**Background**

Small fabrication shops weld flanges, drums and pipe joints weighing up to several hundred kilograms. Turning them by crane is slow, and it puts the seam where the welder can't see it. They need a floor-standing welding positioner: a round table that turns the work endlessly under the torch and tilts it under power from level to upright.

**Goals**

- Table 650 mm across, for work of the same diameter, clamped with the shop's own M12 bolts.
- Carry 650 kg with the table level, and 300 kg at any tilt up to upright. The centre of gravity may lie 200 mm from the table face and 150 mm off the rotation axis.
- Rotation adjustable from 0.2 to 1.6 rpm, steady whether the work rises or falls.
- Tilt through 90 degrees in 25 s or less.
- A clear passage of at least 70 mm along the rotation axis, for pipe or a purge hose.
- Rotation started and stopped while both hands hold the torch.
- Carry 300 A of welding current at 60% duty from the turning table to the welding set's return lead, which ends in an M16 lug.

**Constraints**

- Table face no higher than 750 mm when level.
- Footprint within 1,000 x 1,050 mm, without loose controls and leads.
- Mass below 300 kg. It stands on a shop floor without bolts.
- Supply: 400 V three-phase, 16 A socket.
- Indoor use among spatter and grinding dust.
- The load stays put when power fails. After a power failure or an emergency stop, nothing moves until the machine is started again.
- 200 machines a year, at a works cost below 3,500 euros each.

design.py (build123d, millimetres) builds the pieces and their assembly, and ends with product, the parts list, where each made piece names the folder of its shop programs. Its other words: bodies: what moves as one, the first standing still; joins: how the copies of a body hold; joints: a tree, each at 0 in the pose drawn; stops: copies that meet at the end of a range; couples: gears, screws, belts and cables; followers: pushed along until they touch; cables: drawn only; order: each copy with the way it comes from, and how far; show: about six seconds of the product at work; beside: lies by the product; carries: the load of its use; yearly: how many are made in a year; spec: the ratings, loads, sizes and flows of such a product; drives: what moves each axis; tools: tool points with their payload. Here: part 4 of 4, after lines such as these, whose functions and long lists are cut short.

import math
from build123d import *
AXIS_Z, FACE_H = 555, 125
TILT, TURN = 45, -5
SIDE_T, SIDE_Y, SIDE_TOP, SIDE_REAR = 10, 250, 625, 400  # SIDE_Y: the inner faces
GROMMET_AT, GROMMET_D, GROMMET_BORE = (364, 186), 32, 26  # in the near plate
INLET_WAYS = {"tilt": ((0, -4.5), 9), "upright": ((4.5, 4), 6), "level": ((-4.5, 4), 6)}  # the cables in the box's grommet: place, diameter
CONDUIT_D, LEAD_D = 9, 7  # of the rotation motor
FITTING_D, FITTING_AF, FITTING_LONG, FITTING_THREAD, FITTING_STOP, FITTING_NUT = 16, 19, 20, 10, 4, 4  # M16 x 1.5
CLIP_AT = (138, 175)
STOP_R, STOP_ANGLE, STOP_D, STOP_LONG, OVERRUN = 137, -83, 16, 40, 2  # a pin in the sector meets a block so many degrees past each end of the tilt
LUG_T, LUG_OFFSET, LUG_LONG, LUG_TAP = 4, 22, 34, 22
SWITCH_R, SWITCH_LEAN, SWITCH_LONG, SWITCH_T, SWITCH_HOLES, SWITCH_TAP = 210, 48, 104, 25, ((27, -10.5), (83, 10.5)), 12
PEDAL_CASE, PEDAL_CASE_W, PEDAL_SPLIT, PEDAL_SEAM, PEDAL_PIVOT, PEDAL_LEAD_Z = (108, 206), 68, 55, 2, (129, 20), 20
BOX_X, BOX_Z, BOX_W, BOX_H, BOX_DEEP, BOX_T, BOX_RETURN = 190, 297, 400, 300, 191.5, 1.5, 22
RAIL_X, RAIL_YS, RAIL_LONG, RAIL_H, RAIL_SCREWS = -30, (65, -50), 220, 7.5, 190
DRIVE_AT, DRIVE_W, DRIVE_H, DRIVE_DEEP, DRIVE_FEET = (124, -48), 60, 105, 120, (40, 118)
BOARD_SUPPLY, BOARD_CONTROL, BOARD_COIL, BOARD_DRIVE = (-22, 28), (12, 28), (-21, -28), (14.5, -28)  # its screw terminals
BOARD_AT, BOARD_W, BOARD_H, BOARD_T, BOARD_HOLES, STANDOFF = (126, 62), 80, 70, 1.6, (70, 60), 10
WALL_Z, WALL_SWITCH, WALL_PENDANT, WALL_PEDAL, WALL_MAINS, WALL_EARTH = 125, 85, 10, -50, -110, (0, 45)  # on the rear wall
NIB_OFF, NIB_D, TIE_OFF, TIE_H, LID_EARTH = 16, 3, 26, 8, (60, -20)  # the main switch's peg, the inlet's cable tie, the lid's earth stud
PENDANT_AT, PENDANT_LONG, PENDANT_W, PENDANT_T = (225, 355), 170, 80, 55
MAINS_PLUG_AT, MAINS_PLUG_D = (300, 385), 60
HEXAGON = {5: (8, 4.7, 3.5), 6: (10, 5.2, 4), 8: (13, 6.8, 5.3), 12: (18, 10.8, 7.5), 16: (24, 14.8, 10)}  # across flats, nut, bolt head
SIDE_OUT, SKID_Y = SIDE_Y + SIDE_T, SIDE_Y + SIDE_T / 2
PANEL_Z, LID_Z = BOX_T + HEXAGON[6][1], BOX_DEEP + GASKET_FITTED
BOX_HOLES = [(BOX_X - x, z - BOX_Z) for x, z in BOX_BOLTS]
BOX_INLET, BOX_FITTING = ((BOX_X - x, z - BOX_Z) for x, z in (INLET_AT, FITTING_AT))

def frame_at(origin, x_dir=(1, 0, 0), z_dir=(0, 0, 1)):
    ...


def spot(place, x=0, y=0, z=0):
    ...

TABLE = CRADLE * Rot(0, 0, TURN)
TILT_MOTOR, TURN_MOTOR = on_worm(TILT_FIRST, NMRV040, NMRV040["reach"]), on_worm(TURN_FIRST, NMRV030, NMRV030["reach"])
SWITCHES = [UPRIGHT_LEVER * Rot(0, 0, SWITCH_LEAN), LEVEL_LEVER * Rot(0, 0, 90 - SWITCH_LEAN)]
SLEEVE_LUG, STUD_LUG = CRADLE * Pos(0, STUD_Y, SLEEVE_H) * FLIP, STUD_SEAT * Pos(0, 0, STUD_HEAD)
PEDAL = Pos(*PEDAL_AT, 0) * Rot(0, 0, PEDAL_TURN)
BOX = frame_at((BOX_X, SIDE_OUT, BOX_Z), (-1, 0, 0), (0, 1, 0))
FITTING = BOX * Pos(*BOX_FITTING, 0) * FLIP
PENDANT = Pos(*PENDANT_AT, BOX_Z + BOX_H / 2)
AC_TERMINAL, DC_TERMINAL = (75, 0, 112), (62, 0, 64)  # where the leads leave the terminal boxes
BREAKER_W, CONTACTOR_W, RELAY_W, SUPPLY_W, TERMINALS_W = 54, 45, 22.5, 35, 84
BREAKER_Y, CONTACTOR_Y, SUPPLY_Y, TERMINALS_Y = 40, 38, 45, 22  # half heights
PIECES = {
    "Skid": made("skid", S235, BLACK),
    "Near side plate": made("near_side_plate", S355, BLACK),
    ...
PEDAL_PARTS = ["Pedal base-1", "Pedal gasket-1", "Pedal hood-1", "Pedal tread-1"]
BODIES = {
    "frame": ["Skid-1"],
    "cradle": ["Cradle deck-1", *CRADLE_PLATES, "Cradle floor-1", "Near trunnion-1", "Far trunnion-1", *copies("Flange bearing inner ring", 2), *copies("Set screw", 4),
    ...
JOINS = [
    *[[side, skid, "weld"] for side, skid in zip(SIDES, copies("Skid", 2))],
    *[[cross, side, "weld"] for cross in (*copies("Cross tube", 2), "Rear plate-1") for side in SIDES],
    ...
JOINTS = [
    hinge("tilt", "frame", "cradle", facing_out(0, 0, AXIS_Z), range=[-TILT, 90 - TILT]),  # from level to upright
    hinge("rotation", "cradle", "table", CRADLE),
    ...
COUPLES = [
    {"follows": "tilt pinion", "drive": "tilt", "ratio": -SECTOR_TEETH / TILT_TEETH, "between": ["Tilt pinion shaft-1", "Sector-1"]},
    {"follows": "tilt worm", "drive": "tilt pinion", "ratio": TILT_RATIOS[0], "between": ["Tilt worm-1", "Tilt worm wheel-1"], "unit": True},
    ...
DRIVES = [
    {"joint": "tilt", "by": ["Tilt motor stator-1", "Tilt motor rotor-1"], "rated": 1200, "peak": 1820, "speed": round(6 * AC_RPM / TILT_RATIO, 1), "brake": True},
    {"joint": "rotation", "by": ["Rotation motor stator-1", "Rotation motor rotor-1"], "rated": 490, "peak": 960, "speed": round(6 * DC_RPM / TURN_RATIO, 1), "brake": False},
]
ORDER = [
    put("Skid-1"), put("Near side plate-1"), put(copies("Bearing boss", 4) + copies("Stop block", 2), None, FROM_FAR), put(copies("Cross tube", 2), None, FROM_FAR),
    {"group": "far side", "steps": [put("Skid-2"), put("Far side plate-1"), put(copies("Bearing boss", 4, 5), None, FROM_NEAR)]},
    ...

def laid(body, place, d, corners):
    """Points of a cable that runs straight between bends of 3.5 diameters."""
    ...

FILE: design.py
def draped(before, points, after):
    """Joins two runs of a cable by a free curve through points of the frame."""
    line = [Vector(p) for p in (before[-1][1], *points, after[0][1])]
    middle = [["frame", list(p), [round(v, 3) for v in ((p - a).normalized() + (b - p).normalized()).normalized()]] for a, p, b in zip(line, line[1:], line[2:])]
    return before + middle + after


def cable(d, finish, through):
    return {"d": d, "finish": finish, "through": through}


def in_conduit(d, through):
    """A sheathed lead and the spiral metal conduit round it."""
    return cable(d - 2, SHEATH, through), cable(d, SPIRAL, through)


def wire(d, colour, *corners):
    """A wire, or several tied together, in the control box."""
    return cable(d, f"{colour} plastic", laid("frame", BOX, d, corners))


def to_terminals(lead, z, x):
    """From the inner side of the far plate through the grommet to the terminal strip."""
    (dx, dy), d = INLET_WAYS[lead]
    a, b = BOX_INLET[0] + dx, BOX_INLET[1] + dy
    return laid("frame", BOX, d, [(a, b, -SIDE_T - 4), (a, b, z), (x, b, z), (x, STRIP_LOW, min(z, 48))])


def leaving(body, place, long=10):
    return laid(body, place, 0, [(0, 0, 0), (0, 0, long)])


def on_board(at, z):
    return BOARD_AT[0] + at[0], BOARD_AT[1] + at[1], z


WORLD, SPIRAL, SHEATH, EARTH = Location(), "zinc steel", "grey plastic", "#9ab81e plastic"
STRIP_LOW, STRIP_HIGH, BOARD_TOP = RAIL_YS[1] - TERMINALS_Y, RAIL_YS[1] + TERMINALS_Y, PANEL_Z + STANDOFF + BOARD_T
TOP_IN, TOP_OUT, MAIN_IN, MAIN_OUT = (RAIL_YS[row] + s * CONTACTOR_Y for row in (0, 1) for s in (1, -1))
BREAKER_IN, BREAKER_OUT, SUPPLY_IN, SUPPLY_OUT = RAIL_YS[0] + BREAKER_Y, RAIL_YS[0] - BREAKER_Y, RAIL_YS[1] - SUPPLY_Y, RAIL_YS[1] + SUPPLY_Y
DRIVE_IN, DRIVE_OUT = DRIVE_AT[1] - DRIVE_H / 2, DRIVE_AT[1] + DRIVE_H / 2
SWITCH_TAILS = [s * frame_at((SWITCH_LONG, 0, SWITCH_T / 2), (0, 1, 0), (1, 0, 0)) for s in SWITCHES]
PEDAL_TAIL = PEDAL * frame_at((PEDAL_CASE[1] + 8, 0, PEDAL_LEAD_Z), (0, 1, 0), (1, 0, 0))
PLUG_X, PLUG_Y = BOX_X + BOX_W / 2 + 52, SIDE_OUT + WALL_Z

EARTH_X, LID_EARTH_Z = BOX_T + HEXAGON[6][1] - BOX_W / 2, LID_Z - HEXAGON[6][1]
TILT_LEAD = draped(laid("frame", WORLD, 9, [spot(TILT_MOTOR, *AC_TERMINAL), (GROMMET_AT[0], spot(TILT_MOTOR)[1], GROMMET_AT[1]), (GROMMET_AT[0], 20 - SIDE_Y, GROMMET_AT[1])]),
                   [(GROMMET_AT[0], -60, 125), (GROMMET_AT[0], 110, 122)], to_terminals("tilt", 42, -90))
# The rotation motor's conduit hangs 550 long between its two fittings, on its own; the level table takes up 440 of it, round the motor. Only the lead runs on into the box
TURN_CONDUIT = draped(leaving("cradle", TURN_MOTOR * Pos(*DC_TERMINAL) * Pos(0, 0, -12), 42),
                      [(130, 135, 396), (119, 105, 350), (103, 58, 306), (118, 40, 270), (158, 44, 246), (225, 96, 228), (318, 176, 205)],
                      laid("frame", FITTING, CONDUIT_D, [(0, 0, FITTING_LONG + 2), (0, 0, FITTING_STOP)]))
TURN_LEAD = TURN_CONDUIT + laid("frame", BOX, LEAD_D, [(*BOX_FITTING, FITTING_THREAD), (*BOX_FITTING, 42), (-104, BOX_FITTING[1], 42), (-104, STRIP_LOW, 42)])

# Rails
#   400 V three-phase with neutral, 6 A: plug, 5 x 1.5 lead, main switch, breaker, main contactor. Protective earth: switch, own stud, lid, terminal strip, DC drive, frame, both motors.
#   24 V DC, 1.5 A, from the power supply on L1 and neutral behind the breaker: speed board, pendant, pedal, and the four contactors' coils (0.23 A each).
#   180 V DC, 2.75 A at most, from the DC drive, which takes 230 V, 3.9 A from L1 behind the main contactor and from neutral.
# Stop circuit
#   The main contactor's coil is fed through both motors' thermal cut-outs, the stop button, the start button with the holding contact across it, the phase relay and the load monitor.
#   Any of them, or a loss of mains, cuts both drives until start is pressed again. On a socket with the wrong phase sequence the machine doesn't start.
# Loads and inputs
#   Tilt motor, 1.1 A, and its brake, fed from the motor's terminals: load monitor, two interlocked contactors, terminal strip, 7 x 0.75 cable through both side plates.
#   End switches: each in series with its contactor's coil, 3 x 0.75. Behind them stand the stop blocks, against which the torque limiter slips until the load monitor trips.
#   Rotation motor, 2.1 A: DC drive, run contactor, terminal strip, 5 x 0.75 in the hanging conduit, which its fittings earth. The drive makes up for the armature's drop, holds the speed within 1% of the top
#     whether the work rises or falls, and starts, brakes and reverses on ramps of 0.3 s within its current limit.
#   Pedal, 2 x 0.75 in conduit: works the speed board's relays. Let go or unplugged, it sets the speed to zero; 0.6 s later the run contactor opens both armature leads and the drive's run input.
#   Pendant, 14 x 0.35: speed knob and direction selector to the speed board, display from the set speed, hold-to-run selector to the tilt contactors, start and stop buttons.
#   Welding return, 50 mm2, 300 A: one half of the sprung brass sleeve, braid, other half, lead, insulated M16 stud in the rear plate. Each joint is clamped metal to metal under a spring washer.
CABLES = [
    cable(LEAD_D, SHEATH, TURN_LEAD), cable(CONDUIT_D, SPIRAL, TURN_CONDUIT), cable(3, EARTH, TURN_LEAD),  # with its earth core
    cable(14, "black rubber", draped(leaving("cradle", SLEEVE_LUG * Pos(LUG_OFFSET, 0, LUG_LONG)), [(160, -105, 395), (130, -155, 285), (145, -145, 235), (190, -115, 210)],
                                     laid("frame", STUD_LUG, 14, [(LUG_OFFSET, 0, LUG_LONG + 10), (LUG_OFFSET, 0, LUG_LONG)]))),
    cable(9, SHEATH, TILT_LEAD), cable(3, EARTH, TILT_LEAD),  # with its earth core
    cable(6, SHEATH, draped(leaving("frame", SWITCH_TAILS[0]), [(100, -243, 200)],
                            draped(laid("frame", WORLD, 6, [(CLIP_AT[0] - 10, 5 - SIDE_Y, CLIP_AT[1] - 14), (CLIP_AT[0] + 20, 5 - SIDE_Y, CLIP_AT[1] - 14)]),
                                   [(290, -215, 130), (350, -110, 112), (352, 110, 125)], to_terminals("upright", 31, -126)))),
    cable(6, SHEATH, draped(leaving("frame", SWITCH_TAILS[1]), [(330, -235, 400), (335, -200, 220), (376, -60, 140), (376, 130, 138)], to_terminals("level", 58, -74))),
    *in_conduit(8, draped(leaving("frame", PEDAL_TAIL), [(13, -321, 6), (81, -322, 4.5), (148, -313, 4.5), (235, -292, 4.5), (400, -296, 4.5)],
                            laid("frame", WORLD, 8, [(470, -296, 4.5), (520, -296, 4.5), (520, PLUG_Y, 4.5), (520, PLUG_Y, BOX_Z + WALL_PEDAL), (PLUG_X, PLUG_Y, BOX_Z + WALL_PEDAL)]))),
    cable(9, "black rubber", laid("frame", WORLD, 9, [spot(PENDANT, PENDANT_LONG / 2 + 24, 0, PENDANT_T / 2), (500, PENDANT_AT[1], BOX_Z + (BOX_H + PENDANT_T) / 2),
                                                      (500, PLUG_Y, BOX_Z + WALL_PENDANT), (PLUG_X, PLUG_Y, BOX_Z + WALL_PENDANT)])),
    cable(10, "black rubber", laid("frame", BOX, 10, [(BOX_X - MAINS_PLUG_AT[0], MAINS_PLUG_D / 2 - BOX_Z, WALL_Z), (-280, MAINS_PLUG_D / 2 - BOX_Z, WALL_Z), (-280, WALL_MAINS, WALL_Z),
                                                      (-158, WALL_MAINS, WALL_Z), (-158, WALL_SWITCH - 22, WALL_Z)])),
    wire(5, "black", (-170, WALL_SWITCH + 22, WALL_Z), (-170, 130, WALL_Z), (-108, 130, 48), (-108, BREAKER_IN, 48)),  # main switch to breaker
    wire(3, "blue", (-152, WALL_SWITCH, WALL_Z), (-132, WALL_SWITCH, WALL_Z), (-132, -8, WALL_Z), (-132, -8, 44), (-132, STRIP_HIGH, 44)),  # neutral
    wire(5, "black", (-108, BREAKER_OUT, 48), (-108, 6, 48), (-7, 6, 64), (-7, MAIN_IN, 64)),  # breaker to main contactor
    wire(3, "black", (-92, BREAKER_OUT, 36), (-92, 12, 36), (-68, 12, 36), (-68, TOP_OUT, 36)),  # breaker to phase relay
    wire(3, "black", (-122, BREAKER_OUT, 40), (-122, STRIP_HIGH, 40)),  # L1 to the terminal strip
    wire(3, "black", (-66, STRIP_LOW, 30), (-66, -110, 30), (-42, -110, 30), (-42, SUPPLY_IN, 30)),  # L1 and neutral to the power supply
    wire(5, "black", (-7, MAIN_OUT, 64), (-7, -108, 64), (-7, -108, 112), (-44, 6, 112), (-44, 6, 70), (-44, TOP_OUT, 70)),  # main contactor to load monitor
    wire(4, "black", (-44, TOP_IN, 64), (-44, 120, 64), (-14, 120, 64), (-14, TOP_IN, 64)),  # and on to the tilt contactors
    wire(4, "black", (4, TOP_IN, 64), (4, 120, 64), (34, 120, 64), (34, TOP_IN, 64)),
    wire(4, "black", (39, TOP_OUT, 72), (39, 12, 72), (6, 12, 72), (6, TOP_OUT, 72)),  # their outputs, two phases crossed
    wire(4, "black", (-18, TOP_OUT, 54), (-18, 12, 54), (-62, 12, 48), (-62, STRIP_HIGH, 48)),
    wire(3, "black", (21, MAIN_OUT, 52), (21, -116, 52), (108, -116, 52), (108, DRIVE_IN, 52)),  # L1 to the DC drive
    *[wire(3, colour, (-58, STRIP_LOW, z), (-58, -122, z), (122, -122, z), (122, DRIVE_IN, z)) for colour, z in (("blue", 46), ("#9ab81e", 40))],  # its neutral and earth
    wire(4, "red", (104, DRIVE_OUT, 64), (104, 20, 64), (66, 20, 64), (66, MAIN_IN, 64)),  # armature and run input to the run contactor
    wire(4, "red", (54, MAIN_OUT, 32), (54, -122, 32), (-82, -122, 32), (-82, STRIP_LOW, 32)),
    wire(3, "orange", (-28, SUPPLY_OUT, 29), (-28, 8, 29), (-70, 8, 29), (-70, STRIP_HIGH, 29)),  # 24 V
    wire(3, "orange", on_board(BOARD_SUPPLY, BOARD_TOP), on_board(BOARD_SUPPLY, 142), (-94, -8, 142), (-94, -8, 44), (-94, STRIP_HIGH, 44)),
    wire(4, "white", on_board(BOARD_CONTROL, BOARD_TOP), on_board(BOARD_CONTROL, 132), (-86, -8, 132), (-86, -8, 44), (-86, STRIP_HIGH, 44)),  # speed knob, direction and pedal
    wire(4, "white", on_board(BOARD_DRIVE, BOARD_TOP), on_board(BOARD_DRIVE, 90), (BOARD_AT[0] + BOARD_DRIVE[0], DRIVE_OUT, 90)),  # set speed to the DC drive
    wire(3, "orange", on_board(BOARD_COIL, BOARD_TOP), on_board(BOARD_COIL, 46), (46, 8, 46), (46, MAIN_IN, 46)),  # run contactor's coil
    wire(3, "orange", (-78, STRIP_HIGH, 24), (-78, 15, 24), (-22, 15, 24), (-22, TOP_OUT, 24)),  # tilt contactors' coils and interlock
    wire(3, "orange", (8, TOP_OUT, 24), (8, 15, 24), (30, 15, 24), (30, TOP_OUT, 24)),
    wire(3, "orange", (-74, STRIP_HIGH, 42), (-74, TOP_OUT, 42)),  # stop circuit: phase relay, load monitor, main contactor's coil
    wire(3, "orange", (-68, TOP_IN, 40), (-68, 116, 40), (-44, 116, 40), (-44, TOP_IN, 40)),
    wire(3, "orange", (-38, TOP_OUT, 35), (-38, 1, 35), (0, 1, 35), (0, MAIN_IN, 35)),
    wire(3, "orange", (-102, STRIP_HIGH, 20), (-102, 2, 20), (14, 2, 20), (14, MAIN_IN, 20)),  # its holding contact and the coil's return
    wire(4, "grey", (14 - BOX_W / 2, WALL_PENDANT, WALL_Z), (-171, WALL_PENDANT, WALL_Z), (-171, WALL_PENDANT, 80), (-114, -8, 44), (-114, STRIP_HIGH, 44)),  # sockets
    wire(3, "grey", (14 - BOX_W / 2, WALL_PEDAL, WALL_Z), (-171, WALL_PEDAL, WALL_Z), (-171, WALL_PEDAL, 80), (-124, WALL_PEDAL, 80), (-124, -36, 54.2)),
    wire(3, "#9ab81e", (-185, WALL_SWITCH, WALL_Z - 22), (-185, WALL_SWITCH, WALL_EARTH[1]), (EARTH_X, 30, WALL_EARTH[1]), (EARTH_X, 5, WALL_EARTH[1])),  # protective earth
    wire(3, "#9ab81e", (EARTH_X, -5, WALL_EARTH[1]), (EARTH_X, -45, WALL_EARTH[1]), (-96 - TERMINALS_W / 2, -45, WALL_EARTH[1])),
    wire(3, "#9ab81e", (EARTH_X, 0, WALL_EARTH[1] + 5), (EARTH_X, LID_EARTH[1], 75), (EARTH_X, LID_EARTH[1], 165), (LID_EARTH[0] - 50, LID_EARTH[1], 165),
         (LID_EARTH[0] - 25, LID_EARTH[1], LID_EARTH_Z), (LID_EARTH[0] - 5, LID_EARTH[1], LID_EARTH_Z)),  # bonds the lid
    wire(3, "#9ab81e", (BOX_HOLES[1][0], STRIP_LOW, 20), (*BOX_HOLES[1], 20), (*BOX_HOLES[1], BOX_T + HEXAGON[8][2])),  # bonds the frame
]

product = {
    "name": "Two-axis welding positioner, 650 mm faceplate",
    "yearly": 200,
    "pieces": PIECES, "bodies": BODIES, "joins": JOINS, "joints": JOINTS, "couples": COUPLES, "drives": DRIVES,
    "followers": [{"joint": "upright lever", "between": ["Switch lever-1", "Striker-1"], "toward": -1},
                  {"joint": "level lever", "between": ["Switch lever-2", "Striker-2"], "toward": -1}],
    "stops": [{"joint": "pedal", "at": 0, "between": ["Pedal tread-1", "Pedal base-1"]},
              {"joint": "tilt", "at": -TILT - OVERRUN, "between": ["Stop pin-1", "Stop block-1"]},
              {"joint": "tilt", "at": 90 - TILT + OVERRUN, "between": ["Stop pin-1", "Stop block-2"]}],
    "tools": [{"on": "Faceplate-1", "at": spot(TABLE, z=FACE_H), "payload_kg": 650}],  # with the faceplate level; it is 300 kg upright
    "carries": [{"on": ["Faceplate-1"], "newtons": 6400}],
    "beside": [*PEDAL_PARTS, "Mains plug-1"],
    "cables": CABLES, "order": ORDER,
    "show": [{"move": {"tilt": -TILT}, "seconds": 1.2},
             {"move": {"pedal": 12}, "seconds": 0.2},
             {"move": {"rotation": 180}, "seconds": 1.4, "steady": True},
             {"move": {"tilt": 90 - TILT}, "seconds": 1.8},
             {"move": {"rotation": 360}, "seconds": 1.4, "steady": True},
             {"move": {"pedal": 0, "tilt": 0}, "seconds": 1}],
    "spec": {"grams": 230000, "volts": 400, "watts": 1500,
             "loads": [{"joint": "tilt", "newton_metres": 1100}, {"joint": "rotation", "newton_metres": 440}]},
}
